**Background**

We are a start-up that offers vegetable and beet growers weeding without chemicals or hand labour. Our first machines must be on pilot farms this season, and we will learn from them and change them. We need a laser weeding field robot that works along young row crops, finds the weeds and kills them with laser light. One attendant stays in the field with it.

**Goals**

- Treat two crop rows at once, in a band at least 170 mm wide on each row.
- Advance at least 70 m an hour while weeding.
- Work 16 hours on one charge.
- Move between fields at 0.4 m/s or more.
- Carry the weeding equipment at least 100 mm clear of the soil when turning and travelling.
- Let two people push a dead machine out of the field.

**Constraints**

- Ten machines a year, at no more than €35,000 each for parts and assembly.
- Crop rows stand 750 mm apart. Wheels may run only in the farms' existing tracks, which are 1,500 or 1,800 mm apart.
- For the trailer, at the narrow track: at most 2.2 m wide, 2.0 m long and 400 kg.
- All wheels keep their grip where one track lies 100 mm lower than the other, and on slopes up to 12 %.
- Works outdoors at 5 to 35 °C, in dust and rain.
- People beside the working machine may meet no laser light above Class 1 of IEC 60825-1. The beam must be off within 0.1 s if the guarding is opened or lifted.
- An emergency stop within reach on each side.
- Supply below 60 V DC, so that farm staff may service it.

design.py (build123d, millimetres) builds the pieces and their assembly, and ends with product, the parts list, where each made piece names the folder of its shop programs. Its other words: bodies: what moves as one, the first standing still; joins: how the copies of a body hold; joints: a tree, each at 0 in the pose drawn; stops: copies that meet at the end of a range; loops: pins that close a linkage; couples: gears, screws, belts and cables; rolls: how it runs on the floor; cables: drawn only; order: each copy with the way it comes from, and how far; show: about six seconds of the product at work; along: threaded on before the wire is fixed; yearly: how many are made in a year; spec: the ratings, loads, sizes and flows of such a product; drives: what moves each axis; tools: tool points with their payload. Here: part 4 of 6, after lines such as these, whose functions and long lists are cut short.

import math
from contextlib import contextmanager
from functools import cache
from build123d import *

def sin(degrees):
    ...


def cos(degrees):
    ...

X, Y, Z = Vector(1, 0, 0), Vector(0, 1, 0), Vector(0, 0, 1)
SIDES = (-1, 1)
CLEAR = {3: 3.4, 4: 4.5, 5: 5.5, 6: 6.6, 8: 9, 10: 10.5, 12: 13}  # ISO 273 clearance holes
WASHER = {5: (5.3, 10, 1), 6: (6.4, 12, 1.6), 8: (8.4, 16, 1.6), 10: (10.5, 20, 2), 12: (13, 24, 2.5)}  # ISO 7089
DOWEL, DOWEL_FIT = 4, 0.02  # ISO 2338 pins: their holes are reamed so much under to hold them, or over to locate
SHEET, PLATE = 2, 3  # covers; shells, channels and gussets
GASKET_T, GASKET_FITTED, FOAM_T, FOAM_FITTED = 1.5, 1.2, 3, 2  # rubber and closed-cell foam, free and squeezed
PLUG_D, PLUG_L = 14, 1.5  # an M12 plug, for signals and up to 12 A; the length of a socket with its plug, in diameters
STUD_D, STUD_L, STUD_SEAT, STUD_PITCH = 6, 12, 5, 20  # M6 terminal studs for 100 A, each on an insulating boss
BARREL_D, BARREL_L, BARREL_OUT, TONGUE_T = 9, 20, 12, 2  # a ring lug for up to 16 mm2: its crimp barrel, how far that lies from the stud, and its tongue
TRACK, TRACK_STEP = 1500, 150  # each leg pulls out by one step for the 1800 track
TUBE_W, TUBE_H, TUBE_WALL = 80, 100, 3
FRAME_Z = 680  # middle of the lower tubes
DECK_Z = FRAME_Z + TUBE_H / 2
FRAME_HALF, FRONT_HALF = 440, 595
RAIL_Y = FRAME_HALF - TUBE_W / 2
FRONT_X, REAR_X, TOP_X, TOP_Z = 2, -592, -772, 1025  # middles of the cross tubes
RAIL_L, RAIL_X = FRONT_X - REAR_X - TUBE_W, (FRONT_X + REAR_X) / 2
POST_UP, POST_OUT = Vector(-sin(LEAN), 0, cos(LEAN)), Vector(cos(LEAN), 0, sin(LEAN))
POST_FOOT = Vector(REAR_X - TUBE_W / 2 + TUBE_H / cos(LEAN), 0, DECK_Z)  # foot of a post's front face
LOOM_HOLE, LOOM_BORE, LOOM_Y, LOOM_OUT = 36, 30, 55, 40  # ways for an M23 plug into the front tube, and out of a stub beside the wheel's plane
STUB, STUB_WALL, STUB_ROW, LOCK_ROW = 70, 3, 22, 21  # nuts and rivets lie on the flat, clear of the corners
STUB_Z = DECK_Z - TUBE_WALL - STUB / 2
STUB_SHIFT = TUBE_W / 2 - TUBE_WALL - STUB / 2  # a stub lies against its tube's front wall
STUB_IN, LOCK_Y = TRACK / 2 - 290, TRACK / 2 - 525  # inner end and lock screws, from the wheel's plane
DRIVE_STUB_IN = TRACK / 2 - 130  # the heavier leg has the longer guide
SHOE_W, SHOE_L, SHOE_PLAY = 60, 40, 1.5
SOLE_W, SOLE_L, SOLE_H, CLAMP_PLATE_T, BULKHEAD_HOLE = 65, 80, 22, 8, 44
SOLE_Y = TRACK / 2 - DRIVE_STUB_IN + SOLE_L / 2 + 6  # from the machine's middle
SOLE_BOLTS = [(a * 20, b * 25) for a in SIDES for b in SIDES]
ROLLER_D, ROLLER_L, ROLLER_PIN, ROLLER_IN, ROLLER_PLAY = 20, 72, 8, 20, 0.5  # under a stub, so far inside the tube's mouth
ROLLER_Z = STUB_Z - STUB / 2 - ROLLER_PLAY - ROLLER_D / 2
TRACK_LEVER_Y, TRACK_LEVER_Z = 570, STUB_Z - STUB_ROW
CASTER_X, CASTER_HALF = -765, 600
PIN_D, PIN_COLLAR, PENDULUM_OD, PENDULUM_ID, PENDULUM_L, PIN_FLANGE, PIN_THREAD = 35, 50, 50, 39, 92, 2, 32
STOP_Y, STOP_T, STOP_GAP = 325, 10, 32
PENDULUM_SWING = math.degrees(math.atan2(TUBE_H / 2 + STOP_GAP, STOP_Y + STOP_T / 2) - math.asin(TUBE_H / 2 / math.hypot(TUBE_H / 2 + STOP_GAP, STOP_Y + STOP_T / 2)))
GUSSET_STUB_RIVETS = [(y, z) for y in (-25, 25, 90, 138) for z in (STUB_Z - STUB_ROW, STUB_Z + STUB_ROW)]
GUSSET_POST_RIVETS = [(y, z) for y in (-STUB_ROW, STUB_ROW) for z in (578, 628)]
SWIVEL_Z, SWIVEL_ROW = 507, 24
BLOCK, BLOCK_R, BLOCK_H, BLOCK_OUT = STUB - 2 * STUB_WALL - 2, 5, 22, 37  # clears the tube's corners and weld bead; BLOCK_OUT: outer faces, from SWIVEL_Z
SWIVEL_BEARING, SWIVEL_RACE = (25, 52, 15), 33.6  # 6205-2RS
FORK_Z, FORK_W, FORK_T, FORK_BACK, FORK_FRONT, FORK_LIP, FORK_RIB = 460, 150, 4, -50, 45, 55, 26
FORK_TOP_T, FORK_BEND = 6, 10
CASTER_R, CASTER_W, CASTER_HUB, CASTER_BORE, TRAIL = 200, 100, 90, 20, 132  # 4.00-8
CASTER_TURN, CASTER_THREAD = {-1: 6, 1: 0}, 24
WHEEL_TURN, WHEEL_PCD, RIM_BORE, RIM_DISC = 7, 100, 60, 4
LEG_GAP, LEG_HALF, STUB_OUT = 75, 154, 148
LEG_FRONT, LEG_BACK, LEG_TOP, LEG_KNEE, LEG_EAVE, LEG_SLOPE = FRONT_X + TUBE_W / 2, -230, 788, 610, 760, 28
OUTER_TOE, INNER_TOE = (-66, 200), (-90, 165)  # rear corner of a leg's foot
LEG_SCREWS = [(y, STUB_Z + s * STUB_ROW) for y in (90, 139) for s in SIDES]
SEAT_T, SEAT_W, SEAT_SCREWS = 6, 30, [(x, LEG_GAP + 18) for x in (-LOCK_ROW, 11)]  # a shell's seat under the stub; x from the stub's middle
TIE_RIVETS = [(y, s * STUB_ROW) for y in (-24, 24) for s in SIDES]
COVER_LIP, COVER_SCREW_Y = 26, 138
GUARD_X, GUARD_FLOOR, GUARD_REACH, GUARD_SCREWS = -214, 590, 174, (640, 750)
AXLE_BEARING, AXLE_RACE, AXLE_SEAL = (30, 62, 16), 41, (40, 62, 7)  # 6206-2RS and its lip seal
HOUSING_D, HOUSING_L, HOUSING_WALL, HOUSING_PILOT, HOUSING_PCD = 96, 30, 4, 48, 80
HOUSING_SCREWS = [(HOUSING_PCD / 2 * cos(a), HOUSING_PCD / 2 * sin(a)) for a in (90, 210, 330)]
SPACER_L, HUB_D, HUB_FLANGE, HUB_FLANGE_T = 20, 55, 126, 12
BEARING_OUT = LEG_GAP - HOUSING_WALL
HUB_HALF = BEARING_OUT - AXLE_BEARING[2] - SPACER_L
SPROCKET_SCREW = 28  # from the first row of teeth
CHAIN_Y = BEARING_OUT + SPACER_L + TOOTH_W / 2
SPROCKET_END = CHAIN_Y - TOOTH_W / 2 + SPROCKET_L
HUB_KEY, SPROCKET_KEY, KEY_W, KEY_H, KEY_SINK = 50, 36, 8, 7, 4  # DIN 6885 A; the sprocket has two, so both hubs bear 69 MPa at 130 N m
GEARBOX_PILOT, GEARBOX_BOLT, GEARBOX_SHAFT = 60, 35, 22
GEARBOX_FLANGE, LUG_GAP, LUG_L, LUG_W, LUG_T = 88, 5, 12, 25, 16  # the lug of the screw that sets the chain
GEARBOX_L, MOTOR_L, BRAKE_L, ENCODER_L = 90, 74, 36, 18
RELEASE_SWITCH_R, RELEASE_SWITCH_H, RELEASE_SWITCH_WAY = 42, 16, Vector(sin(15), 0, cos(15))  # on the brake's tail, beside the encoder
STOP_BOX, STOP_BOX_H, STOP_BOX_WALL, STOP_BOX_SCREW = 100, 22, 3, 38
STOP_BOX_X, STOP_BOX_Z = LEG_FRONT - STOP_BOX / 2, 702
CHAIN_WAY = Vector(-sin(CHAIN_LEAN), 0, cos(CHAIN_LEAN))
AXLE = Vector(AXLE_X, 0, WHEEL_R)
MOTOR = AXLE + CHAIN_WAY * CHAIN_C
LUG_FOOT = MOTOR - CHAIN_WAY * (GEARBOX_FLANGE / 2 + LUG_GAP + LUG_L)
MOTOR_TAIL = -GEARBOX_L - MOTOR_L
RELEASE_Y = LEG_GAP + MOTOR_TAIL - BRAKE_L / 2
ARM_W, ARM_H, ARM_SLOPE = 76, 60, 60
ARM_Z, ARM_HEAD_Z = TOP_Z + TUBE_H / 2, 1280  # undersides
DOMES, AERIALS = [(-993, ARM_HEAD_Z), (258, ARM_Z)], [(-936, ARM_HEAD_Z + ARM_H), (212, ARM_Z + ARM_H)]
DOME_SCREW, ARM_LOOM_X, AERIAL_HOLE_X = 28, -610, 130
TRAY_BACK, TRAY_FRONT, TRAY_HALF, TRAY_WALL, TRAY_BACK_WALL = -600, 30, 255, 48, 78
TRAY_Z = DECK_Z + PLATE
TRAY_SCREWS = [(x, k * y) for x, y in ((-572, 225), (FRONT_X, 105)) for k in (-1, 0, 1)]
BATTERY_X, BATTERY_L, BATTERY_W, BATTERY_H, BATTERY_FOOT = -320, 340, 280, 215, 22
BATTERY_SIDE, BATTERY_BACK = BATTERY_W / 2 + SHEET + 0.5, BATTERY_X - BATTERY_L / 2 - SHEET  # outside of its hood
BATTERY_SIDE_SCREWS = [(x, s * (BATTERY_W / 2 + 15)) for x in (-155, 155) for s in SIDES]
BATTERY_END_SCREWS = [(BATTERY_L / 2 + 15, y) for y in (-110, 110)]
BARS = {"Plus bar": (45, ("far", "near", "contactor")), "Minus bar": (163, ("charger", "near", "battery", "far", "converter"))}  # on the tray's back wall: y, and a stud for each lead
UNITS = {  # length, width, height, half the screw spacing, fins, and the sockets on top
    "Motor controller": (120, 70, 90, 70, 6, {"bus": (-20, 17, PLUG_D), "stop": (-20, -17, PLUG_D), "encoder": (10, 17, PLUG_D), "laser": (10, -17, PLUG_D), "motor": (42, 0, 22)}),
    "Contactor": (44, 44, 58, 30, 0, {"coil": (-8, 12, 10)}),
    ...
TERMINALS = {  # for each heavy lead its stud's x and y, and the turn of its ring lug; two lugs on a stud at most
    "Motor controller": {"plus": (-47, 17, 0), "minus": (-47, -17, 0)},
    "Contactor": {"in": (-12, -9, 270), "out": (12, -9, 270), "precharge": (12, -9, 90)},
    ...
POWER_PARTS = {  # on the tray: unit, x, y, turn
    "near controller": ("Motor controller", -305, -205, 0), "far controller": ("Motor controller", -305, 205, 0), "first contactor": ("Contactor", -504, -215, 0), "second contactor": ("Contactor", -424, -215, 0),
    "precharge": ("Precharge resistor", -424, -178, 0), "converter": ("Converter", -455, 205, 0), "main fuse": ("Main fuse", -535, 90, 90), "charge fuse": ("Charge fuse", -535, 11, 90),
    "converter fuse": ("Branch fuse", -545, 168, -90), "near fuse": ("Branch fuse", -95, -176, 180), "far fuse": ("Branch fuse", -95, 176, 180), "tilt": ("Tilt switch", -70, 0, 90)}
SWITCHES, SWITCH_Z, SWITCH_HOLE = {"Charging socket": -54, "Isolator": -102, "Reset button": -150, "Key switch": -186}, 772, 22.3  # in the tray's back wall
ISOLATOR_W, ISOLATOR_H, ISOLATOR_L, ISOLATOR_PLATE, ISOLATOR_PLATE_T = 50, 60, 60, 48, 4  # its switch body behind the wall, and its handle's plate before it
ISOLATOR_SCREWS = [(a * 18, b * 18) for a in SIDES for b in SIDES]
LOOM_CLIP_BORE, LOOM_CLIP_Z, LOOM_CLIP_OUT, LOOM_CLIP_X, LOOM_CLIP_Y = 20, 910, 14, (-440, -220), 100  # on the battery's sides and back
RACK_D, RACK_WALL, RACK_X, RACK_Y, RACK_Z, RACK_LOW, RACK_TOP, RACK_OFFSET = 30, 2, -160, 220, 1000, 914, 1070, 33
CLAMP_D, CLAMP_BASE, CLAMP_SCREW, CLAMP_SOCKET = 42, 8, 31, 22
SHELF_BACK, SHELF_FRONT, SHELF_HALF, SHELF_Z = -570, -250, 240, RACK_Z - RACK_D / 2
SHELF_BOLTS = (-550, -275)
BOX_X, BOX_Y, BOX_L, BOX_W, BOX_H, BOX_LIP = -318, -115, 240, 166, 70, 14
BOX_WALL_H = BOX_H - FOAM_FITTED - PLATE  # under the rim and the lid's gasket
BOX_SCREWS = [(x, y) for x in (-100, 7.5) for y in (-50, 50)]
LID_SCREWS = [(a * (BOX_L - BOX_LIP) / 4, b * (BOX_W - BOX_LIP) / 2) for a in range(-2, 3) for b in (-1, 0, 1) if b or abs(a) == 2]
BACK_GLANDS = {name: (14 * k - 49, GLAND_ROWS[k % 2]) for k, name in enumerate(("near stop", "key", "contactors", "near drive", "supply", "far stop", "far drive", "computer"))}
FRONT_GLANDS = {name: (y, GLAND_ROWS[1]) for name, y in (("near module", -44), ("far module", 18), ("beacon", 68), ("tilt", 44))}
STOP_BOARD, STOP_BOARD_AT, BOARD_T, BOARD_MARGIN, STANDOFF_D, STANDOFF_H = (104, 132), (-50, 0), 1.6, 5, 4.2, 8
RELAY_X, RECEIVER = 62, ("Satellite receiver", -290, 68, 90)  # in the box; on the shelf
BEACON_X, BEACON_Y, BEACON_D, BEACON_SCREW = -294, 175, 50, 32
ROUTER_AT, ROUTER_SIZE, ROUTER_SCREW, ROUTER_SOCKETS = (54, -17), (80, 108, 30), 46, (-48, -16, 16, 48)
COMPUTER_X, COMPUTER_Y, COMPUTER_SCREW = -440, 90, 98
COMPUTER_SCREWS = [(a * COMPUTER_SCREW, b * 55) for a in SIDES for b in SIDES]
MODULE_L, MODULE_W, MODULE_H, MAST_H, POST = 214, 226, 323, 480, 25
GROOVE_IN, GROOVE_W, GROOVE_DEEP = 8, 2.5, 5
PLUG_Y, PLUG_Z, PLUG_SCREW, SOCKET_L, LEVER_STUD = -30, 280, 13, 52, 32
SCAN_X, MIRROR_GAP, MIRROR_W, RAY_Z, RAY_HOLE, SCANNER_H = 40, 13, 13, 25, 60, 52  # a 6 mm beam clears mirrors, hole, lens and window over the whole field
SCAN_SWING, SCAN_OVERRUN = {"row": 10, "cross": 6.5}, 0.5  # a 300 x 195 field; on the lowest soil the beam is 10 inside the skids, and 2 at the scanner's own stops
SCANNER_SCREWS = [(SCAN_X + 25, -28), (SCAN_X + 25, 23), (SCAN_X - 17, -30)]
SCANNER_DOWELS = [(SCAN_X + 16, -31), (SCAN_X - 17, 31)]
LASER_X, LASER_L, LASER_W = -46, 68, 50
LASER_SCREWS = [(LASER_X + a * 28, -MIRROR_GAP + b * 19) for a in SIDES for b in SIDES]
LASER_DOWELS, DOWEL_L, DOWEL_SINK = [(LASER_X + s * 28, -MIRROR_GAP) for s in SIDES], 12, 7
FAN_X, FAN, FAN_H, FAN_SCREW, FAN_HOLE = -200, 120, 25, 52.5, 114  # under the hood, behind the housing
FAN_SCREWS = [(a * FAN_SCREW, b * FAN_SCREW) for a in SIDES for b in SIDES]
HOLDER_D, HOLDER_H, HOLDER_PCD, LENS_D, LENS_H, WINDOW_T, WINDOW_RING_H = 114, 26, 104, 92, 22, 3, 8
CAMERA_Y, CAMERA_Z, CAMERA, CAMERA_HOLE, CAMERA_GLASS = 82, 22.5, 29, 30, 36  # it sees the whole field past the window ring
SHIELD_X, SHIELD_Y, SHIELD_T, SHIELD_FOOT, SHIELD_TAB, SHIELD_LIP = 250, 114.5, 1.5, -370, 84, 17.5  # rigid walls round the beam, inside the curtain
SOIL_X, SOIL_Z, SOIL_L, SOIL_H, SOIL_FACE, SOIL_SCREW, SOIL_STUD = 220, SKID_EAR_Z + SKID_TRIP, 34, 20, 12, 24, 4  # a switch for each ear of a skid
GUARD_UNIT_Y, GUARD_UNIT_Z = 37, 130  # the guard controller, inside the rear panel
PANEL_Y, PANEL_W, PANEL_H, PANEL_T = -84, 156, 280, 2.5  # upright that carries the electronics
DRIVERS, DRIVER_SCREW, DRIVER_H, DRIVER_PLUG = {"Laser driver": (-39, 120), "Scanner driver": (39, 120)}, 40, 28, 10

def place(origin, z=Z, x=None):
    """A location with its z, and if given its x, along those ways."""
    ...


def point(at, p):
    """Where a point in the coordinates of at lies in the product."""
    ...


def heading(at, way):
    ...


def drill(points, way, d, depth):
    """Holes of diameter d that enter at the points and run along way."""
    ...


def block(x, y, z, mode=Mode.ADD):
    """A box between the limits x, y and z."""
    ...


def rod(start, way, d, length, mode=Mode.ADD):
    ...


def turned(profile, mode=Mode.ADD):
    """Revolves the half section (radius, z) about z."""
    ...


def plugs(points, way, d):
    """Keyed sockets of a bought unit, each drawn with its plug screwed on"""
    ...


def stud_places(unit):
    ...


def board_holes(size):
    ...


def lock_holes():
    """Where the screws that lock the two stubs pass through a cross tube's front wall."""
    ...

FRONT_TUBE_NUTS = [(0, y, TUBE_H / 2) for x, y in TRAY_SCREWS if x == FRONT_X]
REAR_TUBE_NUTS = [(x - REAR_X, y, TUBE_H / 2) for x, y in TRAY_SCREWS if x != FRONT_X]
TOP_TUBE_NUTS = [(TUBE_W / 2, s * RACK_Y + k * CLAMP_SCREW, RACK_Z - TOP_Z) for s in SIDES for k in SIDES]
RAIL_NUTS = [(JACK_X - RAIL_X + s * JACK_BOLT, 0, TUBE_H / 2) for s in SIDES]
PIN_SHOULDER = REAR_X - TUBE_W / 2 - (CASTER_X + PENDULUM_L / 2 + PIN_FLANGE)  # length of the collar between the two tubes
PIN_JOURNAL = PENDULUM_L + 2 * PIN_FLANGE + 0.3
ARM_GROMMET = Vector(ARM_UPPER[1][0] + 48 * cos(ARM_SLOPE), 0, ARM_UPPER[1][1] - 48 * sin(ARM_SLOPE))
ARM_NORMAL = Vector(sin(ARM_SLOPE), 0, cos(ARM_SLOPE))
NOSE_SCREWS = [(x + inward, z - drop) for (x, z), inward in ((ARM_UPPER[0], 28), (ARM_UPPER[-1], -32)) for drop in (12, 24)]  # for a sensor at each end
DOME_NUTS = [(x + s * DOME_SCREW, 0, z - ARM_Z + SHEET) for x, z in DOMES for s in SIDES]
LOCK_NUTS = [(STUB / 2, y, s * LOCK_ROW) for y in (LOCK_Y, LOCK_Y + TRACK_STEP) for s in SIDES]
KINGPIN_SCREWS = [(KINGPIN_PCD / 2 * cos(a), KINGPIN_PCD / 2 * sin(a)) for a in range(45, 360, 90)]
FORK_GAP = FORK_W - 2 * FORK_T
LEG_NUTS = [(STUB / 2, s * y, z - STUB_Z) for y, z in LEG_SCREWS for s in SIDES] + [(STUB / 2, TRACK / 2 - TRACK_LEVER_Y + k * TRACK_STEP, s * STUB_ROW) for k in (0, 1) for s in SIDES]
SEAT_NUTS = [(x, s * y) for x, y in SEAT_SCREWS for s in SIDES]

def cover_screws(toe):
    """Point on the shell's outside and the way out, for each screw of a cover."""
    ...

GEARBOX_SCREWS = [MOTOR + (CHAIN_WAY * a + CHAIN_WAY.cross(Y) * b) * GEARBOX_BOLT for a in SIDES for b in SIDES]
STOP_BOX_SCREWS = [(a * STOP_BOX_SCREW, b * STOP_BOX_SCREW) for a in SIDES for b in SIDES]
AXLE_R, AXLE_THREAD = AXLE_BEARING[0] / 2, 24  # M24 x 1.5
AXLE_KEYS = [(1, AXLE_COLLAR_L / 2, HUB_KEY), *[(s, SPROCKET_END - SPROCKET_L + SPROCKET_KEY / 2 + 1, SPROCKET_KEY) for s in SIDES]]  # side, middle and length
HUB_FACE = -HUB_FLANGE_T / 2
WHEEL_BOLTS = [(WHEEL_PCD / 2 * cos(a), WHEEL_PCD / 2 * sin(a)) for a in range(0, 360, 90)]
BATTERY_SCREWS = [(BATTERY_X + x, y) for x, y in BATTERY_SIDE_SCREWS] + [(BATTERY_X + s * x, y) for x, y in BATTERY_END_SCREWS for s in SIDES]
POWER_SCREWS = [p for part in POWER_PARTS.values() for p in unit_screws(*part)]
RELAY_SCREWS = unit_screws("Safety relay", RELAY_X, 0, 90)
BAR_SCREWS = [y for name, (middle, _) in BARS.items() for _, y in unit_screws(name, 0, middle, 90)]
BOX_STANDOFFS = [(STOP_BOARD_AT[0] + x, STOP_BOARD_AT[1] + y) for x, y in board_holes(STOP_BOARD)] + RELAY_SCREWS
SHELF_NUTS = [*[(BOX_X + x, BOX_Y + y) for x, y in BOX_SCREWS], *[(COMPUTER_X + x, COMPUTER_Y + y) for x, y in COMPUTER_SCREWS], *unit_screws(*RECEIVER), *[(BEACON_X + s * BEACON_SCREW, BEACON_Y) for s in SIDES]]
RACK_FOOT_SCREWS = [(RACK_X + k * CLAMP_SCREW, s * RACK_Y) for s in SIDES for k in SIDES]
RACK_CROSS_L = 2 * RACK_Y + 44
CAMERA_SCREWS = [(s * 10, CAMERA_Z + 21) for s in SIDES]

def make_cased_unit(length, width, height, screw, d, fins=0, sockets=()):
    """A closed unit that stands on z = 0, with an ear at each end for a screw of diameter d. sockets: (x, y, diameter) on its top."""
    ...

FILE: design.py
@cache
def make_gamepad_button(d, height):
    with BuildPart() as button:
        turned([(0, 0), (d / 2, 0), (d / 2, height, height / 2), (0, height)])
    return button.part


@cache
def make_module_socket():
    """Sits on the front panel, which is x = 0."""
    with BuildPart() as socket:
        with BuildSketch(Plane.YZ):
            RectangleRounded(30, 38, 5)
        extrude(amount=SOCKET_L)
        drill([(0, 0, s * PLUG_SCREW) for s in SIDES], X, 4, 12)
        drill([(SOCKET_L, 0, 0)], -X, 20, 14)
    return socket.part


@cache
def make_module_plug():
    with BuildPart() as plug:
        turned([(0, -14), (10, -14), (10, 0), (16, 0), (16, 6), (14, 6), (14, 10), (17, 10), (17, 24), (14, 26), (14, 38, 2), (0, 38)])
    return plug.part


@cache
def make_dust_cap(strap):
    """Hangs on its strap from the origin."""
    with BuildPart() as cap:
        block((-18, 18), (-13, 13), (-48 - strap, -strap))
        chamfer(cap.edges().filter_by(Axis.Y), 8)
        fillet(cap.faces().filter_by(Plane.XZ).edges(), 2)
        block((-2, 2), (-1, 1), (-strap, 0))
    return cap.part


# Bought: optics of a module, each in its own coordinates


MIRRORS = {"row": place((0, -MIRROR_GAP, RAY_Z), Z, (Y - X).normalized()), "cross": place((0, 0, RAY_Z), X, (Y + Z).normalized())}  # in the scanner
FLAG_D, FLAG_R, FLAG_Z = 1.5, 5, 15
MIRROR_FACE, MIRROR_JAW, ROTOR_L = 18, 3, 33  # the rotor's jaws hold the glass beyond the face that the beam sweeps


@cache
def make_scanner():
    """The mount with its two galvanometer motors; the origin lies under the second mirror."""
    with BuildPart() as scanner:
        block((-22, 30), (-35, 36), (0, SCANNER_H))
        block((-22, 18), (-23, 14), (0, 42), Mode.SUBTRACT)
        rod((0, -MIRROR_GAP, SCANNER_H), Z, 22, 33)
        rod((30, 0, RAY_Z), X, 22, 26)
        drill([(0, -MIRROR_GAP, 42)], Z, 4.1, 30)
        drill([(18, 0, RAY_Z)], X, 4.1, 26)
        drill([(x - SCAN_X, y, 0) for x, y in SCANNER_SCREWS], Z, CLEAR[4], SCANNER_H)
        drill([(x - SCAN_X, y, 0) for x, y in SCANNER_DOWELS], Z, DOWEL + DOWEL_FIT, DOWEL_L / 2)
        for name, at in MIRRORS.items():  # the stops of each rotor's flag
            for s in SIDES:
                angle = s * (SCAN_SWING[name] + SCAN_OVERRUN + math.degrees(math.asin(FLAG_D / FLAG_R)))
                rod(point(at, (-FLAG_R * cos(angle), FLAG_R * sin(angle), FLAG_Z - FLAG_D)), heading(at, Z), FLAG_D, 7)
    return scanner.part


@cache
def make_scan_rotor():
    """Runs along z; the mirror is bonded in its slit."""
    with BuildPart() as rotor:
        rod((0, 0, MIRROR_FACE / 2), Z, 4, ROTOR_L)
        rod((0, 0, FLAG_Z), -X, FLAG_D, FLAG_R + 1)
        block((-0.6, 0.6), (-3, 3), (MIRROR_FACE / 2, MIRROR_FACE / 2 + MIRROR_JAW), Mode.SUBTRACT)
    return rotor.part


@cache
def make_scan_mirror():
    with BuildPart() as glass:
        block((-0.6, 0.6), (-MIRROR_W / 2, MIRROR_W / 2), (-MIRROR_FACE / 2, MIRROR_FACE / 2 + MIRROR_JAW))
        chamfer(glass.edges().filter_by(Axis.X), 2)
    return glass.part


@cache
def make_laser():
    with BuildPart() as laser:
        block((-LASER_L / 2, LASER_L / 2), (-LASER_W / 2, LASER_W / 2), (0, 2 * RAY_Z))
        chamfer(laser.edges().filter_by(Axis.X).group_by(Axis.Z)[-1], 1.5)
        drill([(x - LASER_X, y + MIRROR_GAP, 0) for x, y in LASER_SCREWS], Z, CLEAR[4], 2 * RAY_Z)
        drill([(x - LASER_X, y + MIRROR_GAP, 0) for x, y in LASER_DOWELS], Z, DOWEL + DOWEL_FIT, DOWEL_L / 2)
        drill([(LASER_L / 2, 0, RAY_Z)], -X, 16, 8)
        plugs([(DRIVERS["Laser driver"][0] - LASER_X, 0, 2 * RAY_Z)], Z, DRIVER_PLUG)
    return laser.part


@cache
def make_beam_expander():
    with BuildPart() as expander:
        turned([(0, -6), (8, -6), (8, 0), (10, 0), (10, 10), (12, 12), (12, 28), (6, 28), (6, 26), (0, 26)])
    return expander.part


@cache
def make_field_lens():
    with BuildPart() as lens:
        turned([(0, -2), (RAY_HOLE / 2, -2), (RAY_HOLE / 2, 0), (LENS_D / 2, 0), (LENS_D / 2, -LENS_H), (LENS_D / 2 - 4, -LENS_H), (LENS_D / 2 - 4, 3 - LENS_H), (0, 1 - LENS_H)])
    return lens.part


@cache
def make_camera():
    """Its C-mount lies on z = 0."""
    with BuildPart() as camera:
        block((-CAMERA / 2, CAMERA / 2), (-CAMERA / 2, CAMERA / 2), (0, 42))
        drill([(0, 0, 0)], Z, 25.4, 6)  # C-mount, 1-32 UN
        plugs([(0, 0, 42)], Z, PLUG_D)
        drill([(-CAMERA / 2, y, z - CAMERA_Z) for y, z in CAMERA_SCREWS], X, 3, 6)
    return camera.part


@cache
def make_camera_lens():
    with BuildPart() as lens:
        turned([(0, 4), (12.7, 4), (12.7, 0), (14, 0), (14, -12), (14.3, -12), (14.3, -38), (12, -38), (12, -36), (0, -35)])
    return lens.part


@cache
def make_fan_frame():
    with BuildPart() as frame:
        with BuildSketch():
            RectangleRounded(FAN, FAN, 4)
            Circle(FAN / 2 - 2, mode=Mode.SUBTRACT)
        extrude(amount=-FAN_H)
        rod((0, 0, 0), -Z, 42, 3)
        block((1 - FAN / 2, FAN / 2 - 1), (-2, 2), (-3, 0))
        block((-2, 2), (1 - FAN / 2, FAN / 2 - 1), (-3, 0))
        rod((0, 0, 0), -Z, 8, 16)
        drill([(x, y, 0) for x, y in FAN_SCREWS], -Z, 4.3, FAN_H)
    return frame.part


@cache
def make_fan_rotor():
    with BuildPart() as rotor:
        rod((0, 0, -3.5), -Z, 42, 20)
        for k in range(7):
            with Locations(Rot(0, 0, k * 360 / 7) * Pos(36, 0, -13.5) * Rot(35, 0, 0)):
                Box(39, 28, 1.2)
        drill([(0, 0, 0)], -Z, 8.1, 16)
    return rotor.part


@cache
def make_air_filter():
    """A cowl on a collar, which keeps the rain out. The filter mat between them isn't drawn"""
    with BuildPart() as cowl:
        with BuildSketch(Plane.XY.offset(20)):
            RectangleRounded(FAN + 12, FAN + 12, 10)
        extrude(amount=10)
        fillet(cowl.edges().group_by(Axis.Z)[-1], 4)
        with BuildSketch(Plane.XY.offset(20)):
            RectangleRounded(FAN + 8, FAN + 8, 8)
        extrude(amount=7, mode=Mode.SUBTRACT)
        with BuildSketch():
            RectangleRounded(FAN, FAN, 4)
            Circle(FAN_HOLE / 2, mode=Mode.SUBTRACT)
        extrude(amount=8)
        for x, y in FAN_SCREWS:
            rod((x, y, 0), Z, 10, 27)
        drill([(x, y, 0) for x, y in FAN_SCREWS], Z, 4, 12)
    return cowl.part


@cache
def make_soil_switch():
    """Lies inside the shield on z = 0; its face looks through a hole at the skid's ear."""
    case = make_cased_unit(SOIL_L, 20, SOIL_H, SOIL_SCREW, SOIL_STUD)
    with BuildPart() as switch:
        add(case)
        rod((0, 0, 0), -Z, SOIL_FACE, SHIELD_T - 0.3)
    return switch.part


@cache
def make_switch_block(length, width):
    """A coded magnet or its switch; it lies on z = 0."""
    with BuildPart() as case:
        with BuildSketch():
            RectangleRounded(length, width, 2)
        extrude(amount=13)
        chamfer(case.edges().group_by(Axis.Z)[-1], 1)
    return case.part


# Putting it together. Each call names its copies, gives them to a body, and adds its step to the order.

PLACES, BODIES, JOINS, ORDER, FASTENERS, JOINTS, LOOPS, COUPLES, STOPS = {}, {"frame": []}, [], [[]], {}, [], [], [], []  # screws without a lock nut are set with medium threadlocker
SIDE_NAME = {-1: "near", 1: "far"}
SKIDS = {(s, k): f"{SIDE_NAME[s]} {'outer' if k == s else 'inner'} skid" for s in SIDES for k in SIDES}
SCREW_NAME = {"ISO4762": "Cap screw", "ISO7380": "Button screw", "ISO4017": "Hexagon bolt", "ISO4026": "Set screw", "TAPPING": "Tapping screw"}
CAP, BUTTON, HEXAGON, GRUB, TAPPING = SCREW_NAME
FLIP, HERE = Rot(180, 0, 0), Location()


def put(name, body, at, **joins):
    """A new copy; joins: kind=the copy, or copies, that it is joined to."""
    PLACES.setdefault(name, []).append(at)
    copy = f"{name}-{len(PLACES[name])}"
    BODIES.setdefault(body, []).append(copy)
    JOINS.extend([copy, other, kind] for kind, others in joins.items() for other in ([others] if isinstance(others, str) else others))
    return copy


def place_of(copy):
    name, number = copy.rsplit("-", 1)
    return PLACES[name][int(number) - 1]


def step(copies, way, travel):
    ORDER[-1].append({"put": copies, "from": way, "travel": travel})
    return copies


def by_way_of(*path):
    """The last step follows this path, which is given from its place outward."""
    ORDER[-1][-1] = {"put": ORDER[-1][-1]["put"], "path": list(path)}


def fit(name, body, at, way=Z, travel=40, **joins):
    """Puts one copy in a step of its own; it comes from way, in its own coordinates."""
    return step([put(name, body, at, **joins)], heading(at, way).normalized(), travel)[0]


def fit_all(name, body, at, points, way, travel, **joins):
    """Puts a copy at each point, with its z along way, and brings them in from there."""
    return step([put(name, body, at * place(p, way), **joins) for p in points], heading(at, way), travel)


@contextmanager
def group(name, *path):
    """What is fitted inside is built aside, and then comes in along the path, which is given from its place outward."""
    ORDER.append([])
    yield
    ORDER[0].append({"group": name, "steps": ORDER.pop()})
    ORDER[-1].append({"put": ["@" + name], "path": list(path)} if len(path) > 1 else {"put": ["@" + name], "from": path[0].normalized(), "travel": path[0].length})


def washers(d, body, at, points, way):
    FASTENERS[f"Washer M{d}"] = {"bought": f"ISO7089 M{d}"}
    return fit_all(f"Washer M{d}", body, at, points, way, 25)


def screws(standard, d, length, body, at, points, way, washer=False, travel=0):
    """Screws whose heads, or washers, bear at the points and look along way."""
    size = f"{'' if standard == TAPPING else 'M'}{d}x{length}"
    FASTENERS[f"{SCREW_NAME[standard]} {size}"] = {"bought": f"{standard} {size}", "finish": "blackened steel" if d == 10 else "zinc steel"}
    if washer:
        washers(d, body, at, points, way)
    return fit_all(f"{SCREW_NAME[standard]} {size}", body, at, [Vector(p) + way * WASHER[d][2] if washer else p for p in points], way, travel or length + 2)


def lock_nuts(d, body, at, points, way, travel=30):
    FASTENERS[f"Lock nut M{d}"] = {"bought": f"ISO7040 M{d}"}
    return fit_all(f"Lock nut M{d}", body, at, points, way, travel)


def plain_nuts(d, body, at, points, way, travel):
    FASTENERS[f"Nut M{d}"] = {"bought": f"ISO4032 M{d}"}
    return fit_all(f"Nut M{d}", body, at, points, way, travel)


def clinch_nuts(d, body, at, points, way, sheet, *further):
    """further: the rest of their way, where they lie under a lip."""
    FASTENERS[f"Clinch nut M{d}"] = {"bought": f"CLINCH M{d}"}
    fit_all(f"Clinch nut M{d}", body, at, points, way, 8, press=sheet)
    if further:
        by_way_of(way * 8, *further)


def rivet_nuts(d, wall, body, at, points, way, tube):
    fit_all(f"Rivet nut M{d}x{wall}", body, at, points, way, 20, crimp=tube)


def dowels(d, length, body, at, points, way, piece, travel=30):
    """Pins that are pressed into the piece, and stand on the points."""
    FASTENERS[f"Dowel {d}x{length}"] = {"bought": f"ISO2338 {d}x{length}"}
    fit_all(f"Dowel {d}x{length}", body, at, points, way, travel, press=piece)


def hinge(name, on, moves, at, axis, **more):
    JOINTS.append({"name": name, "type": "hinge", "on": on, "moves": moves, "at": at, "axis": axis, **more})


def slide(name, on, moves, at, axis, travel, **more):
    JOINTS.append({"name": name, "type": "slide", "on": on, "moves": moves, "at": at, "axis": axis, "range": travel, **more})


def ball_bearing(name, outer, inner, at, seat, travel):
    step([put(name + " outer ring", outer, at, press=seat), put(name + " inner ring", inner, at)], heading(at, Z), travel)


def panel_control(name, at, panel, head=None):
    """A button or switch in a 22 mm hole, with its ring nut and contacts."""
    step([put(name, "frame", at), *([put(name + " head", head, at)] if head else [])], heading(at, Z), 25)
    fit(name + " nut", "frame", at * Pos(0, 0, -panel) * FLIP, Z, 20)
    fit(name + " contacts", "frame", at, -Z, 10, press=f"{name}-{len(PLACES[name])}")  # they latch onto its tail


def cased_unit(name, body, at, screw, d, length):
    fit(name, body, at, Z, 30)
    screws(CAP, d, length, body, at, [(s * screw, 0, 3) for s in SIDES], Z)
    if name in TERMINALS:
        stud_caps(name, at, UNITS[name][2])


def stud_caps(unit, at, z):
    """Caps on the terminals of the copy that was fitted last."""
    fit_all("Stud cap", "frame", at, [(x, y, z + STUD_SEAT) for x, y in stud_places(unit)], Z, BARREL_L, press=f"{unit}-{len(PLACES[unit])}")


def unit_place(unit, x, y, turn, z=TRAY_Z):
    return Pos(x, y, z) * Rot(0, 0, turn)


def wall_place(y, x=TRAY_BACK + PLATE):
    """Inside the tray's back wall, with z forward and y up."""
    return place((x, y, SWITCH_Z), X, Y)


ISOLATOR_AT = wall_place(SWITCHES["Isolator"], TRAY_BACK + PLATE + SHEET)
GUARD_UNIT_AT = place((GROOVE_IN - (MODULE_L + SHEET) / 2 + STANDOFF_H, GUARD_UNIT_Y, GUARD_UNIT_Z), X, Z)  # in a module


def board_on_standoffs(name, body, at, size):
    """The far face of the sheet that carries it lies on z = 0."""
    fit(name, body, at * Pos(0, 0, STANDOFF_H), Z, 30)
    screws(BUTTON, 3, 6, body, at, [(x, y, STANDOFF_H + BOARD_T) for x, y in board_holes(size)], Z)


def weld_frame():
    rear = fit("Rear tube", "frame", Pos(REAR_X, 0, FRAME_Z))
    rails = [fit("Side rail", "frame", Pos(RAIL_X, s * RAIL_Y, FRAME_Z), X, weld=rear) for s in SIDES]
    front = fit("Front tube", "frame", Pos(FRONT_X, 0, FRAME_Z), X, weld=rails)
    fit("Pendulum pin", "frame", place((REAR_X - TUBE_W / 2, 0, FRAME_Z), -X), Z, 90, weld=rear)
    for s in SIDES:
        fit("Axle stop", "frame", Pos(REAR_X, s * STOP_Y, DECK_Z), weld=rear)
    posts = [fit("Leaning post", "frame", post_place(s), weld=[rear, rail]) for s, rail in zip(SIDES, rails)]
    top = fit("Top tube", "frame", Pos(TOP_X, 0, TOP_Z), Z - X, 150, weld=posts)
    floor = fit("Arm floor", "frame", Pos(0, 0, ARM_Z), weld=top)
    clinch_nuts(4, "frame", Pos(0, 0, ARM_Z), DOME_NUTS, Z, floor)
    sides = [fit("Arm side", "frame", Pos(0, s * (ARM_W - SHEET) / 2, ARM_Z), Y * s, weld=[floor, top]) for s in SIDES]
    for s, side in zip(SIDES, sides):
        clinch_nuts(4, "frame", Pos(0, 0, ARM_Z), [(x, s * (ARM_W / 2 - SHEET), z) for x, z in NOSE_SCREWS], Y * -s, side)
    fit("Arm roof", "frame", Pos(0, 0, ARM_Z), weld=sides)
    for tube, points, way in ((rear, REAR_TUBE_NUTS, Z), (front, FRONT_TUBE_NUTS, Z), (top, TOP_TUBE_NUTS, X), *[(rail, RAIL_NUTS, Z) for rail in rails]):  # after coating
        rivet_nuts(6, TUBE_WALL, "frame", place_of(tube), points, way, tube)


def post_place(s):
    return place(POST_FOOT + Y * s * RAIL_Y, POST_UP, POST_OUT)


def stub_place(x, s):
    return Pos(x + STUB_SHIFT, s * TRACK / 2, STUB_Z) * (FLIP if s > 0 else HERE)


def caster_stub(s):
    """The track is changed on stands, by drawing each stub out to its second pair of nuts; it is drawn fixed at 1500"""
    stub = fit("Caster stub", "pendulum", stub_place(CASTER_X, s))
    fit("Stub shoe", "pendulum", Pos(CASTER_X + STUB_SHIFT, s * (TRACK / 2 - STUB_IN + SHOE_L / 2 + 2), STUB_Z - STUB / 2), -Z, weld=stub)
    rivet_nuts(8, STUB_WALL, "pendulum", stub_place(CASTER_X, s), LOCK_NUTS, X, stub)
    return stub


def drive_stub(s):
    at, under = stub_place(FRONT_X, s), Pos(FRONT_X, s * SOLE_Y, STUB_Z - STUB / 2)
    stub = fit("Drive stub", "frame", at)
    fit("Stub bulkhead", "frame", at * place((0, DRIVE_STUB_IN, 0), Y, X), weld=stub)
    shoe = fit("Drive shoe", "frame", under, -Z, weld=stub)
    fit("Shoe shim", "frame", under * Pos(0, 0, -SOLE_H), -Z, glue=shoe)
    for d, points, way in ((8, LOCK_NUTS, X), (6, LEG_NUTS, X), (8, [(x, y, s * STUB / 2) for x, y in SEAT_NUTS], Z * s)):
        rivet_nuts(d, STUB_WALL, "frame", at, points, way, stub)
    return stub


def stub_roller(name, x, y):
    """Is held under the stub, behind its shoe, and goes into the tube with it."""
    return fit("Stub roller", name, place((x - ROLLER_L / 2, y, ROLLER_Z), X, Z), -X, 25)


def roller_pin(name, body, roller, tube):
    at = place_of(roller) * Pos(0, 0, ROLLER_L / 2)
    dowels(ROLLER_PIN, TUBE_W, body, at, [(0, 0, -TUBE_W / 2)], Z, tube, TUBE_W + 2)
    hinge(name, body, name, at.position, X)


def caster(s):
    side = SIDE_NAME[s]
    swivel, wheel = side + " swivel", side + " caster"
    post = Pos(CASTER_X + STUB_SHIFT, s * TRACK / 2, SWIVEL_Z)
    fork = post * Pos(0, 0, FORK_Z - SWIVEL_Z) * Rot(0, 0, CASTER_TURN[s])
    hub = fork * place((-TRAIL, 0, CASTER_R - FORK_Z), Y)
    with group(side + " caster leg", Y * s * 320):
        upright, blocks = fit("Caster post", "pendulum", post), {}
        for k in SIDES:
            seat = post * (FLIP if k < 0 else HERE)
            blocks[k] = fit("Swivel block", "pendulum", seat * Pos(0, 0, BLOCK_OUT), Z, 140)
            screws(BUTTON, 6, 12, "pendulum", seat, [(STUB / 2, y * SWIVEL_ROW, SWIVEL_ROW) for y in SIDES], X)
        ball_bearing("Swivel bearing", "pendulum", swivel, post * FLIP * Pos(0, 0, BLOCK_OUT - SWIVEL_BEARING[2]), blocks[-1], 25)
        with group(side + " fork", Z * -130):
            bridge = fit("Fork bridge", swivel, fork)
            for k in SIDES:
                fit("Fork cheek " + SIDE_NAME[k], swivel, fork * Pos(0, k * FORK_GAP / 2, 0), Y * k, weld=bridge)
            fit("Kingpin", swivel, fork * Pos(0, 0, -FORK_TOP_T), -Z, 125)
            screws(BUTTON, 6, 14, swivel, fork, [(x, y, 0) for x, y in KINGPIN_SCREWS], Z)
        fit("Kingpin spacer", swivel, post * Pos(0, 0, SWIVEL_BEARING[2] - BLOCK_OUT), Z, 175)
        ball_bearing("Swivel bearing", "pendulum", swivel, post * Pos(0, 0, BLOCK_OUT - SWIVEL_BEARING[2]), blocks[1], 135)
        lock_nuts(20, swivel, post, [(0, 0, BLOCK_OUT)], Z, 120)
        with group(side + " caster stub", Z * 40):
            stub = caster_stub(s)
        for face in SIDES:
            gusset = post * Pos(face * (STUB + PLATE) / 2, 0, STUB_Z - SWIVEL_Z) * Rot(0, 0, 90 + 90 * s)
            plate = fit("Caster gusset", "pendulum", gusset, X * -s * face)
            for tube, holes in ((stub, GUSSET_STUB_RIVETS), (upright, GUSSET_POST_RIVETS)):
                fit_all("Gusset rivet", "pendulum", gusset, [(-s * face * PLATE / 2, y, z - STUB_Z) for y, z in holes], X * -s * face, 16, stake=[plate, tube])
        with group(side + " caster wheel", Z * -260):
            step([put("Caster rim", wheel, hub), put("Caster tyre", wheel, hub), put("Caster bearings", swivel, hub)], Z, 10)
            fit("Caster axle", swivel, hub * Pos(0, 0, -FORK_GAP / 2), Z, 130)
            for k in SIDES:
                fit_all("Caster spacer", swivel, hub, [(0, 0, k * CASTER_HUB / 2)], Z * k, 30)
        for k in SIDES:
            screws(HEXAGON, 12, 25, swivel, hub, [(0, 0, k * FORK_W / 2)], Z * k, washer=True)
        roller = stub_roller(side + " caster roller", CASTER_X, s * (CASTER_HALF - ROLLER_IN))
    roller_pin(side + " caster roller", "pendulum", roller, "Caster beam-1")
    screws(BUTTON, 8, 20, "pendulum", Pos(CASTER_X, 0, FRAME_Z), [p for p in lock_holes() if p[1] * s > 0], X)
    hinge(swivel, "pendulum", swivel, post.position, Z)
    hinge(wheel, swivel, wheel, hub.position, heading(hub, Z))


def caster_axle():
    at = Pos(CASTER_X, 0, FRAME_Z)
    with group("caster axle", X * -130):
        beam = fit("Caster beam", "pendulum", at)
        sleeve = fit("Pendulum sleeve", "pendulum", at * place((PENDULUM_L / 2, 0, 0), -X), Z, 90, weld=beam)
        for k in SIDES:
            fit_all("Pendulum bush", "pendulum", at, [(k * PENDULUM_L / 2, 0, 0)], X * k, 30, press=sleeve)
        for s in SIDES:
            caster(s)
    end = place((REAR_X - TUBE_W / 2 - PIN_SHOULDER - PIN_JOURNAL, 0, FRAME_Z), -X)
    fit("Pendulum washer", "frame", end)
    screws(HEXAGON, 16, 30, "frame", end, [(0, 0, 3)], Z)
    hinge("pendulum", "frame", "pendulum", at.position, X, range=[-PENDULUM_SWING, PENDULUM_SWING], holds_by="load")  # follows uneven soil
    STOPS.extend({"joint": "pendulum", "at": s * PENDULUM_SWING, "between": [beam, f"Axle stop-{k + 1}"]} for k, s in enumerate(SIDES))

def drive_leg(s):
    side, inboard = SIDE_NAME[s], Y * -s
    wheel, rotor = side + " wheel", side + " motor"
    leg = Pos(0, s * TRACK / 2, 0)
    axle = leg * place(AXLE, inboard, CHAIN_WAY)
    shaft = leg * place(MOTOR + inboard * LEG_GAP, inboard, CHAIN_WAY)
    motor = leg * place(MOTOR + inboard * LEG_GAP, inboard, CHAIN_WAY.cross(inboard))
    brake, release = leg * place(MOTOR + inboard * (LEG_GAP + MOTOR_TAIL), inboard, -X), leg * place(MOTOR + inboard * RELEASE_Y, -X, Z)
    lug = leg * place(LUG_FOOT + inboard * (LEG_GAP - LUG_T / 2), CHAIN_WAY, inboard)

    def housing(out):
        return leg * place(AXLE + out * LEG_GAP, -out, Z.cross(-out))

    def bearing(out):
        seat = fit("Bearing housing", "frame", housing(out))
        ball_bearing("Axle bearing", "frame", wheel, housing(out) * Pos(0, 0, HOUSING_WALL), seat, HOUSING_L)
        fit("Axle seal", "frame", housing(out) * Pos(0, 0, HOUSING_L - AXLE_SEAL[2] - 1), press=seat)

    def shell(name, toe, out):
        copy = fit(f"{name} shell {side}", "frame", leg)
        fit("Shell seat", "frame", leg * place((FRONT_X + STUB_SHIFT, 0, STUB_Z - (STUB + SEAT_T) / 2), X.cross(out), X), Y, 80, weld=copy)
        for p, way in cover_screws(toe):
            clinch_nuts(5, "frame", leg, [Vector(p.X, 0, p.Z) + out * COVER_SCREW_Y - way * PLATE], -way, copy, out * 30)
        return copy

    def screw_shell(out):
        screws(BUTTON, 6, 16, "frame", leg, [Vector(LEG_FRONT, 0, z) + out * y for y, z in LEG_SCREWS], X)
        screws(CAP, 8, 20, "frame", leg, [Vector(FRONT_X + STUB_SHIFT + x, 0, STUB_Z - STUB / 2 - SEAT_T) + out * y for x, y in SEAT_SCREWS], -Z)
        by_way_of(Z * -22, out * 100)

    def close_cover(toe, out):
        for p, way in cover_screws(toe):
            screws(BUTTON, 5, 8, "frame", leg, [Vector(p.X, 0, p.Z) + out * COVER_SCREW_Y + way * SHEET], way)

    with group(side + " leg", inboard * -480):
        stub = drive_stub(s)
        with group(side + " inner shell", inboard * -310):
            fit("Tension lug", "frame", lug, -X, weld=shell("Inner", INNER_TOE, inboard))
        tie = fit("Leg tie", "frame", leg * Pos(LEG_FRONT - PLATE, 0, STUB_Z), X)
        fit_all("Tie rivet", "frame", leg, [(LEG_FRONT, y, STUB_Z + z) for y, z in TIE_RIVETS], X, 12, stake=[tie, stub])
        screw_shell(inboard)
        fit_all("Stub grommet", "frame", stub_place(FRONT_X, s), [(-STUB / 2, -LOOM_OUT, 0)], -X, 10)
        step([put("Gearmotor", "frame", motor), put("Gearmotor shaft", rotor, shaft), put("Motor brake", "frame", brake), put("Motor encoder", "frame", motor * Pos(0, 0, MOTOR_TAIL - BRAKE_L)),
              put("Release switch", "frame", place(point(brake, (0, 0, -BRAKE_L)), -inboard, RELEASE_SWITCH_WAY))], -inboard, 60)
        screws(BUTTON, 8, 16, "frame", leg, [p + inboard * (LEG_GAP + PLATE) for p in GEARBOX_SCREWS], inboard, washer=True)
        with group(side + " guard", X * -200):
            guard = fit("Motor guard", "frame", leg)
            for k in SIDES:
                clinch_nuts(5, "frame", leg, [(GUARD_X + 15, k * (LEG_GAP - SHEET), z) for z in GUARD_SCREWS], Y * -k, guard, X * 40)
        screws(BUTTON, 5, 8, "frame", leg, [Vector(GUARD_X + 15, 0, z) + inboard * (LEG_GAP + PLATE) for z in GUARD_SCREWS], inboard)
        screws(GRUB, 8, 45, "frame", lug, [(0, 0, LUG_L + LUG_GAP - 45)], -Z, travel=20)  # pushes the gearbox up its slots, and backs it against the chain's pull
        plain_nuts(8, "frame", lug, [(0, 0, 0)], -Z, 32)
        with group(side + " inner bearing", inboard * -20):
            bearing(inboard)
        screws(BUTTON, 6, 16, "frame", housing(inboard), [(x, y, -PLATE) for x, y in HOUSING_SCREWS], -Z)
        with group(side + " axle", inboard * -230):
            fit("Drive axle", wheel, axle)
            fit("Hub key", wheel, axle * Pos(AXLE_R - KEY_SINK, 0, AXLE_KEYS[0][1]), X, 10)
            with group(side + " wheel", inboard * 210):
                fit("Wheel hub", wheel, axle)
                step([put("Drive rim", wheel, axle), put("Drive tyre", wheel, leg * place(AXLE, -Y, X))], -inboard, 110)
                screws(HEXAGON, 12, 16, wheel, axle, [(x, y, HUB_FACE - RIM_DISC) for x, y in WHEEL_BOLTS], -Z)
            fit("Axle spacer", wheel, axle * Pos(0, 0, HUB_HALF), Z, 120)
        fit("Axle spacer", wheel, axle * Pos(0, 0, -HUB_HALF - SPACER_L), -Z, 40)
        with group(side + " outer shell", inboard * -90):
            shell("Outer", OUTER_TOE, -inboard)
            with group(side + " outer bearing", inboard * 20):
                bearing(-inboard)
            screws(BUTTON, 6, 16, "frame", housing(-inboard), [(x, y, -PLATE) for x, y in HOUSING_SCREWS], -Z)
        screw_shell(-inboard)
        screws(BUTTON, 5, 8, "frame", leg, [Vector(GUARD_X + 15, 0, z) - inboard * (LEG_GAP + PLATE) for z in GUARD_SCREWS], -inboard)
        fit("Axle washer", wheel, axle * Pos(0, 0, -BEARING_OUT) * FLIP)
        screws(HEXAGON, 12, 25, wheel, axle, [(0, 0, -BEARING_OUT - 3)], -Z)
        knob = fit("Brake release", side + " release", release, Z, 90)
        fit("Axle spacer", wheel, axle * Pos(0, 0, BEARING_OUT), Z, 85)
        for k, z, _ in AXLE_KEYS[1:]:
            fit("Sprocket key", wheel, axle * Rot(0, 0, 90 - 90 * k) * Pos(AXLE_R - KEY_SINK, 0, z), X, 10)
        big = fit("Axle sprocket", wheel, axle * Pos(0, 0, CHAIN_Y), Z, 65)
        fit("Axle nut", wheel, axle * Pos(0, 0, SPROCKET_END), Z, 35)
        with group(side + " motor sprocket", inboard * 65):
            small = fit("Motor sprocket", rotor, shaft * Pos(0, 0, CHAIN_Y - LEG_GAP))
            screws(GRUB, 6, 8, rotor, shaft, [(0, GEARBOX_SHAFT / 2 + 8, CHAIN_Y - LEG_GAP + SPROCKET_SCREW)], Y)
        chain = put("Chain", "frame", axle * Pos(0, 0, CHAIN_Y))
        ORDER[-1].append({"put": [chain], "in_place": "opened"})
        roller = stub_roller(side + " leg roller", FRONT_X, s * (FRONT_HALF - ROLLER_IN))
    roller_pin(side + " leg roller", "frame", roller, "Front tube-1")
    screws(BUTTON, 8, 20, "frame", Pos(FRONT_X, 0, FRAME_Z), [p for p in lock_holes() if p[1] * s > 0], X)
    floor = Pos(FRONT_X, s * SOLE_Y, FRAME_Z - TUBE_H / 2)
    fit("Clamp plate", "frame", floor, -Z)
    screws(HEXAGON, 8, 30, "frame", floor, [(x, y, -CLAMP_PLATE_T) for x, y in SOLE_BOLTS], -Z)
    fit("Track lever", "frame", place((LEG_FRONT, s * TRACK_LEVER_Y, TRACK_LEVER_Z), X, Y * s * cos(30) - Z * sin(30)), Z, 20)
    fit(f"Inner cover {side}", "frame", leg, -X, 290)  # both covers come off with the leg in place
    close_cover(INNER_TOE, inboard)
    with group(side + " outer cover", inboard * -170):
        box = leg * place(Vector(STOP_BOX_X, 0, STOP_BOX_Z) - inboard * LEG_HALF, -inboard, X)
        fit("Stop box", "frame", box)
        panel_control("Stop button", box * Pos(0, 0, STOP_BOX_H), STOP_BOX_WALL, side + " stop")
        fit(f"Outer cover {side}", "frame", leg, inboard, 40)
        screws(TAPPING, 3.5, 13, "frame", box, [(x, y, -SHEET) for x, y in STOP_BOX_SCREWS], -Z)
    close_cover(OUTER_TOE, -inboard)
    hinge(wheel, "frame", wheel, axle.position, Y)
    hinge(rotor, "frame", rotor, shaft.position, Y)
    hinge(side + " release", "frame", side + " release", release.position, X, range=[0, 90], holds_by=[knob, f"Motor brake-{(s + 3) // 2}"])
    slide(side + " stop", "frame", side + " stop", box.position, inboard, [0, 5])
    COUPLES.append({"follows": rotor, "drive": wheel, "between": [small, big], "belt": chain})


def power_deck():
    deck = Pos(0, 0, TRAY_Z)
    with group("tray", Z * 10, X * 700):
        tray = fit("Battery tray", "frame", Pos(0, 0, DECK_Z))
        for d, points in ((5, BATTERY_SCREWS + POWER_SCREWS), (6, RACK_FOOT_SCREWS)):
            clinch_nuts(d, "frame", Pos(0, 0, DECK_Z), [(x, y, 0) for x, y in points], -Z, tray)
        clinch_nuts(5, "frame", HERE, [(TRAY_BACK, y, SWITCH_Z) for y in BAR_SCREWS], -X, tray)
        fit("Switch cover", "frame", Pos(TRAY_BACK + PLATE, 0, SWITCH_Z), X, 10)
        faces = {name: place((TRAY_BACK, y, SWITCH_Z), -X, Y) for name, y in SWITCHES.items()}
        for name in ("Charging socket", "Reset button", "Key switch"):
            panel_control(name, faces[name], PLATE + SHEET)
        fit("Isolator contacts", "frame", ISOLATOR_AT, Z, 60)
        fit("Isolator", "frame", faces["Isolator"], Z, 25)
        screws(CAP, 4, 16, "frame", faces["Isolator"], [(x, y, ISOLATOR_PLATE_T) for x, y in ISOLATOR_SCREWS], Z)
        stud_caps("Isolator contacts", ISOLATOR_AT, ISOLATOR_L)
        for name, (y, _) in BARS.items():
            cased_unit(name, "frame", wall_place(y), UNITS[name][3], 5, 8)
        battery = deck * Pos(BATTERY_X, 0, 0)
        for name, turn in (("Battery end", 180), ("Battery", 0), ("Battery end", 0)):  # the rear end stays on the tray when the battery is changed
            fit(name, "frame", battery * Rot(0, 0, turn))
            by_way_of(X * 20, Z * 230)
        for turn in (0, 180):
            screws(BUTTON, 5, 8, "frame", battery * Rot(0, 0, turn), [(x, y, SHEET) for x, y in BATTERY_END_SCREWS], Z)
        fit("Battery hood", "frame", battery, Z, 230)
        screws(BUTTON, 5, 8, "frame", battery, [(x, y, SHEET) for x, y in BATTERY_SIDE_SCREWS], Z)
        for part in POWER_PARTS.values():
            cased_unit(part[0], "frame", unit_place(*part), UNITS[part[0]][3], 5, 8)
        for s in SIDES:
            for x in LOOM_CLIP_X:
                fit("Loom clip", "frame", place((x, s * BATTERY_SIDE, LOOM_CLIP_Z), Y * s, Z), Z, 10, glue="Battery hood-1")
            fit("Loom clip", "frame", place((BATTERY_BACK, s * LOOM_CLIP_Y, LOOM_CLIP_Z), -X, Z), Z, 10, glue="Battery end-1")
    screws(BUTTON, 6, 16, "frame", deck, [(x, y, 0) for x, y in TRAY_SCREWS], Z, travel=200)
    fit_all("Tray grommet", "frame", deck, [(FRONT_X, s * LOOM_Y, 0) for s in SIDES], Z, 15)


def equipment_box(at):
    board, lid = at * Pos(*STOP_BOARD_AT, 0), at * Pos(0, 0, BOX_H)
    with group("equipment box", Z * 40):
        box = fit("Equipment box", "frame", at)
        with group("box rim", Z * 10):
            clinch_nuts(4, "frame", at, [(x, y, BOX_WALL_H) for x, y in LID_SCREWS], -Z, fit("Box rim", "frame", at * Pos(0, 0, BOX_WALL_H), weld=box))
        fit_all("Standoff", "frame", at, [(x, y, 0) for x, y in BOX_STANDOFFS], Z, 80, press=box)
        for s, glands in zip(SIDES, (BACK_GLANDS, FRONT_GLANDS)):
            fit_all("Cable gland", "frame", at, [(s * BOX_L / 2, y, z) for y, z in glands.values()], X * s, 10)
            fit_all("Gland nut", "frame", at, [(s * (BOX_L / 2 - SHEET), y, z) for y, z in glands.values()], X * -s, 10)
            by_way_of(X * -s * 20, Y * -9, Z * 70)
    screws(BUTTON, 5, 8, "frame", at, [(x, y, SHEET) for x, y in BOX_SCREWS], Z)
    board_on_standoffs("Stop board", "frame", board, STOP_BOARD)
    fit("Safety relay", "frame", at * unit_place("Safety relay", RELAY_X, 0, 90, STANDOFF_H))
    by_way_of(Z * 14, X * -10, Z * 60)
    screws(CAP, 3, 8, "frame", at, [(x, y, STANDOFF_H + 3) for x, y in RELAY_SCREWS], Z)
    fit("Lid gasket", "frame", lid * Pos(0, 0, -FOAM_FITTED), Z, 10)
    with group("equipment lid", Z * 40):
        clinch_nuts(4, "frame", lid, [(ROUTER_AT[0] + s * ROUTER_SCREW, ROUTER_AT[1], 0) for s in SIDES], -Z, fit("Equipment lid", "frame", lid))
    screws(BUTTON, 4, 10, "frame", lid, [(x, y, SHEET) for x, y in LID_SCREWS], Z)
    router = lid * Pos(*ROUTER_AT, SHEET)
    cased_unit("Router", "frame", router, ROUTER_SCREW, 4, 8)
    for k, y in enumerate(ROUTER_SOCKETS):
        fit("Mobile aerial" if k < 3 else "Wireless aerial", "frame", router * Pos(ROUTER_SIZE[0] / 2, y, ROUTER_SIZE[2] / 2), X, 10)


def rack():
    """Comes off as one by the eight screws of its feet, which frees the battery. The clamps are drawn without their slits"""
    feet = {s: (place((TOP_X + TUBE_W / 2, s * RACK_Y, RACK_Z), X, Y), Pos(RACK_X, s * RACK_Y, TRAY_Z)) for s in SIDES}
    with group("rack", Z * 8, X * 1150):
        shelf = Pos(0, 0, SHELF_Z)
        clinch_nuts(5, "frame", shelf, [(x, y, -PANEL_T) for x, y in SHELF_NUTS], -Z, fit("Rack shelf", "frame", shelf))
        equipment_box(shelf * Pos(BOX_X, BOX_Y, 0))
        computer = shelf * Pos(COMPUTER_X, COMPUTER_Y, 0)
        fit("Computer", "frame", computer)
        screws(CAP, 5, 8, "frame", computer, [(x, y, 3) for x, y in COMPUTER_SCREWS], Z)
        cased_unit(RECEIVER[0], "frame", unit_place(*RECEIVER, SHELF_Z), UNITS[RECEIVER[0]][3], 5, 8)
        beacon = shelf * Pos(BEACON_X, BEACON_Y, 0)
        step([put("Beacon", "frame", beacon), put("Beacon lens", "frame", beacon)], Z, 30)
        screws(CAP, 5, 8, "frame", beacon, [(s * BEACON_SCREW, 0, 3) for s in SIDES], Z)
        clamps = {RACK_Z: [], RACK_LOW: []}
        for s, (back, foot) in feet.items():
            rod_copy = fit("Rack rod", "frame", place(point(back, (0, 0, CLAMP_BASE)), X, Z), X)
            screws(CAP, 6, 45, "frame", shelf, [(x, s * RACK_Y, RACK_D) for x in SHELF_BOLTS], Z)
            lock_nuts(6, "frame", shelf, [(x, s * RACK_Y, -PANEL_T) for x in SHELF_BOLTS], -Z)
            fit("Foot clamp", "frame", back, -Z, 50, clamp=rod_copy)
            clamps[RACK_Z].append(fit("Corner clamp", "frame", Pos(RACK_X, s * RACK_Y, RACK_Z), X, 70, clamp=rod_copy))
            post = fit("Rack post", "frame", foot * Pos(0, 0, CLAMP_BASE), Z, 300, clamp=clamps[RACK_Z][-1])
            clamps[RACK_LOW].append(fit("Cross clamp", "frame", Pos(RACK_X, s * RACK_Y, RACK_LOW), -Z, 220, clamp=post))
            fit("Foot clamp", "frame", foot, -Z, 50, clamp=post)
            fit("Tube plug", "frame", Pos(RACK_X, s * RACK_Y, RACK_TOP), Z, 15, press=post)
        for z, pair in clamps.items():
            tube = fit("Rack cross tube", "frame", place((RACK_X + RACK_OFFSET, -RACK_CROSS_L / 2, z), Y), -Z, RACK_CROSS_L + 10, clamp=pair)
            for s in SIDES:
                fit("Tube plug", "frame", place((RACK_X + RACK_OFFSET, s * RACK_CROSS_L / 2, z), Y * s), Z, 15, press=tube)
    for pair in feet.values():
        for at, length in zip(pair, (20, 16)):
            screws(CAP, 6, length, "frame", at, [(k * CLAMP_SCREW, 0, CLAMP_BASE) for k in SIDES], Z, travel=120)


def arm_fittings():
    for x, z in DOMES:
        step([put("Dome camera", "frame", Pos(x, 0, z)), put("Dome glass", "frame", Pos(x, 0, z))], -Z, 20)
        screws(CAP, 4, 30, "frame", Pos(x, 0, z), [(s * DOME_SCREW, 0, -26) for s in SIDES], -Z)
    for s in SIDES:
        screws(BUTTON, 4, 8, "frame", Pos(0, 0, ARM_Z), [(x, s * ARM_W / 2, z) for x, z in NOSE_SCREWS], Y * s)
    for x, z in AERIALS:
        fit("Satellite aerial", "frame", Pos(x, 0, z), magnet="Arm roof-1")
    fit("Aerial grommet", "frame", Pos(0, 0, ARM_Z) * place(ARM_GROMMET, ARM_NORMAL), Z, 10)
    fit("Aerial grommet", "frame", Pos(AERIAL_HOLE_X, 0, ARM_Z + ARM_H), Z, 10)
    fit("Arm grommet", "frame", place((ARM_LOOM_X, 0, ARM_Z), -Z), Z, 10)
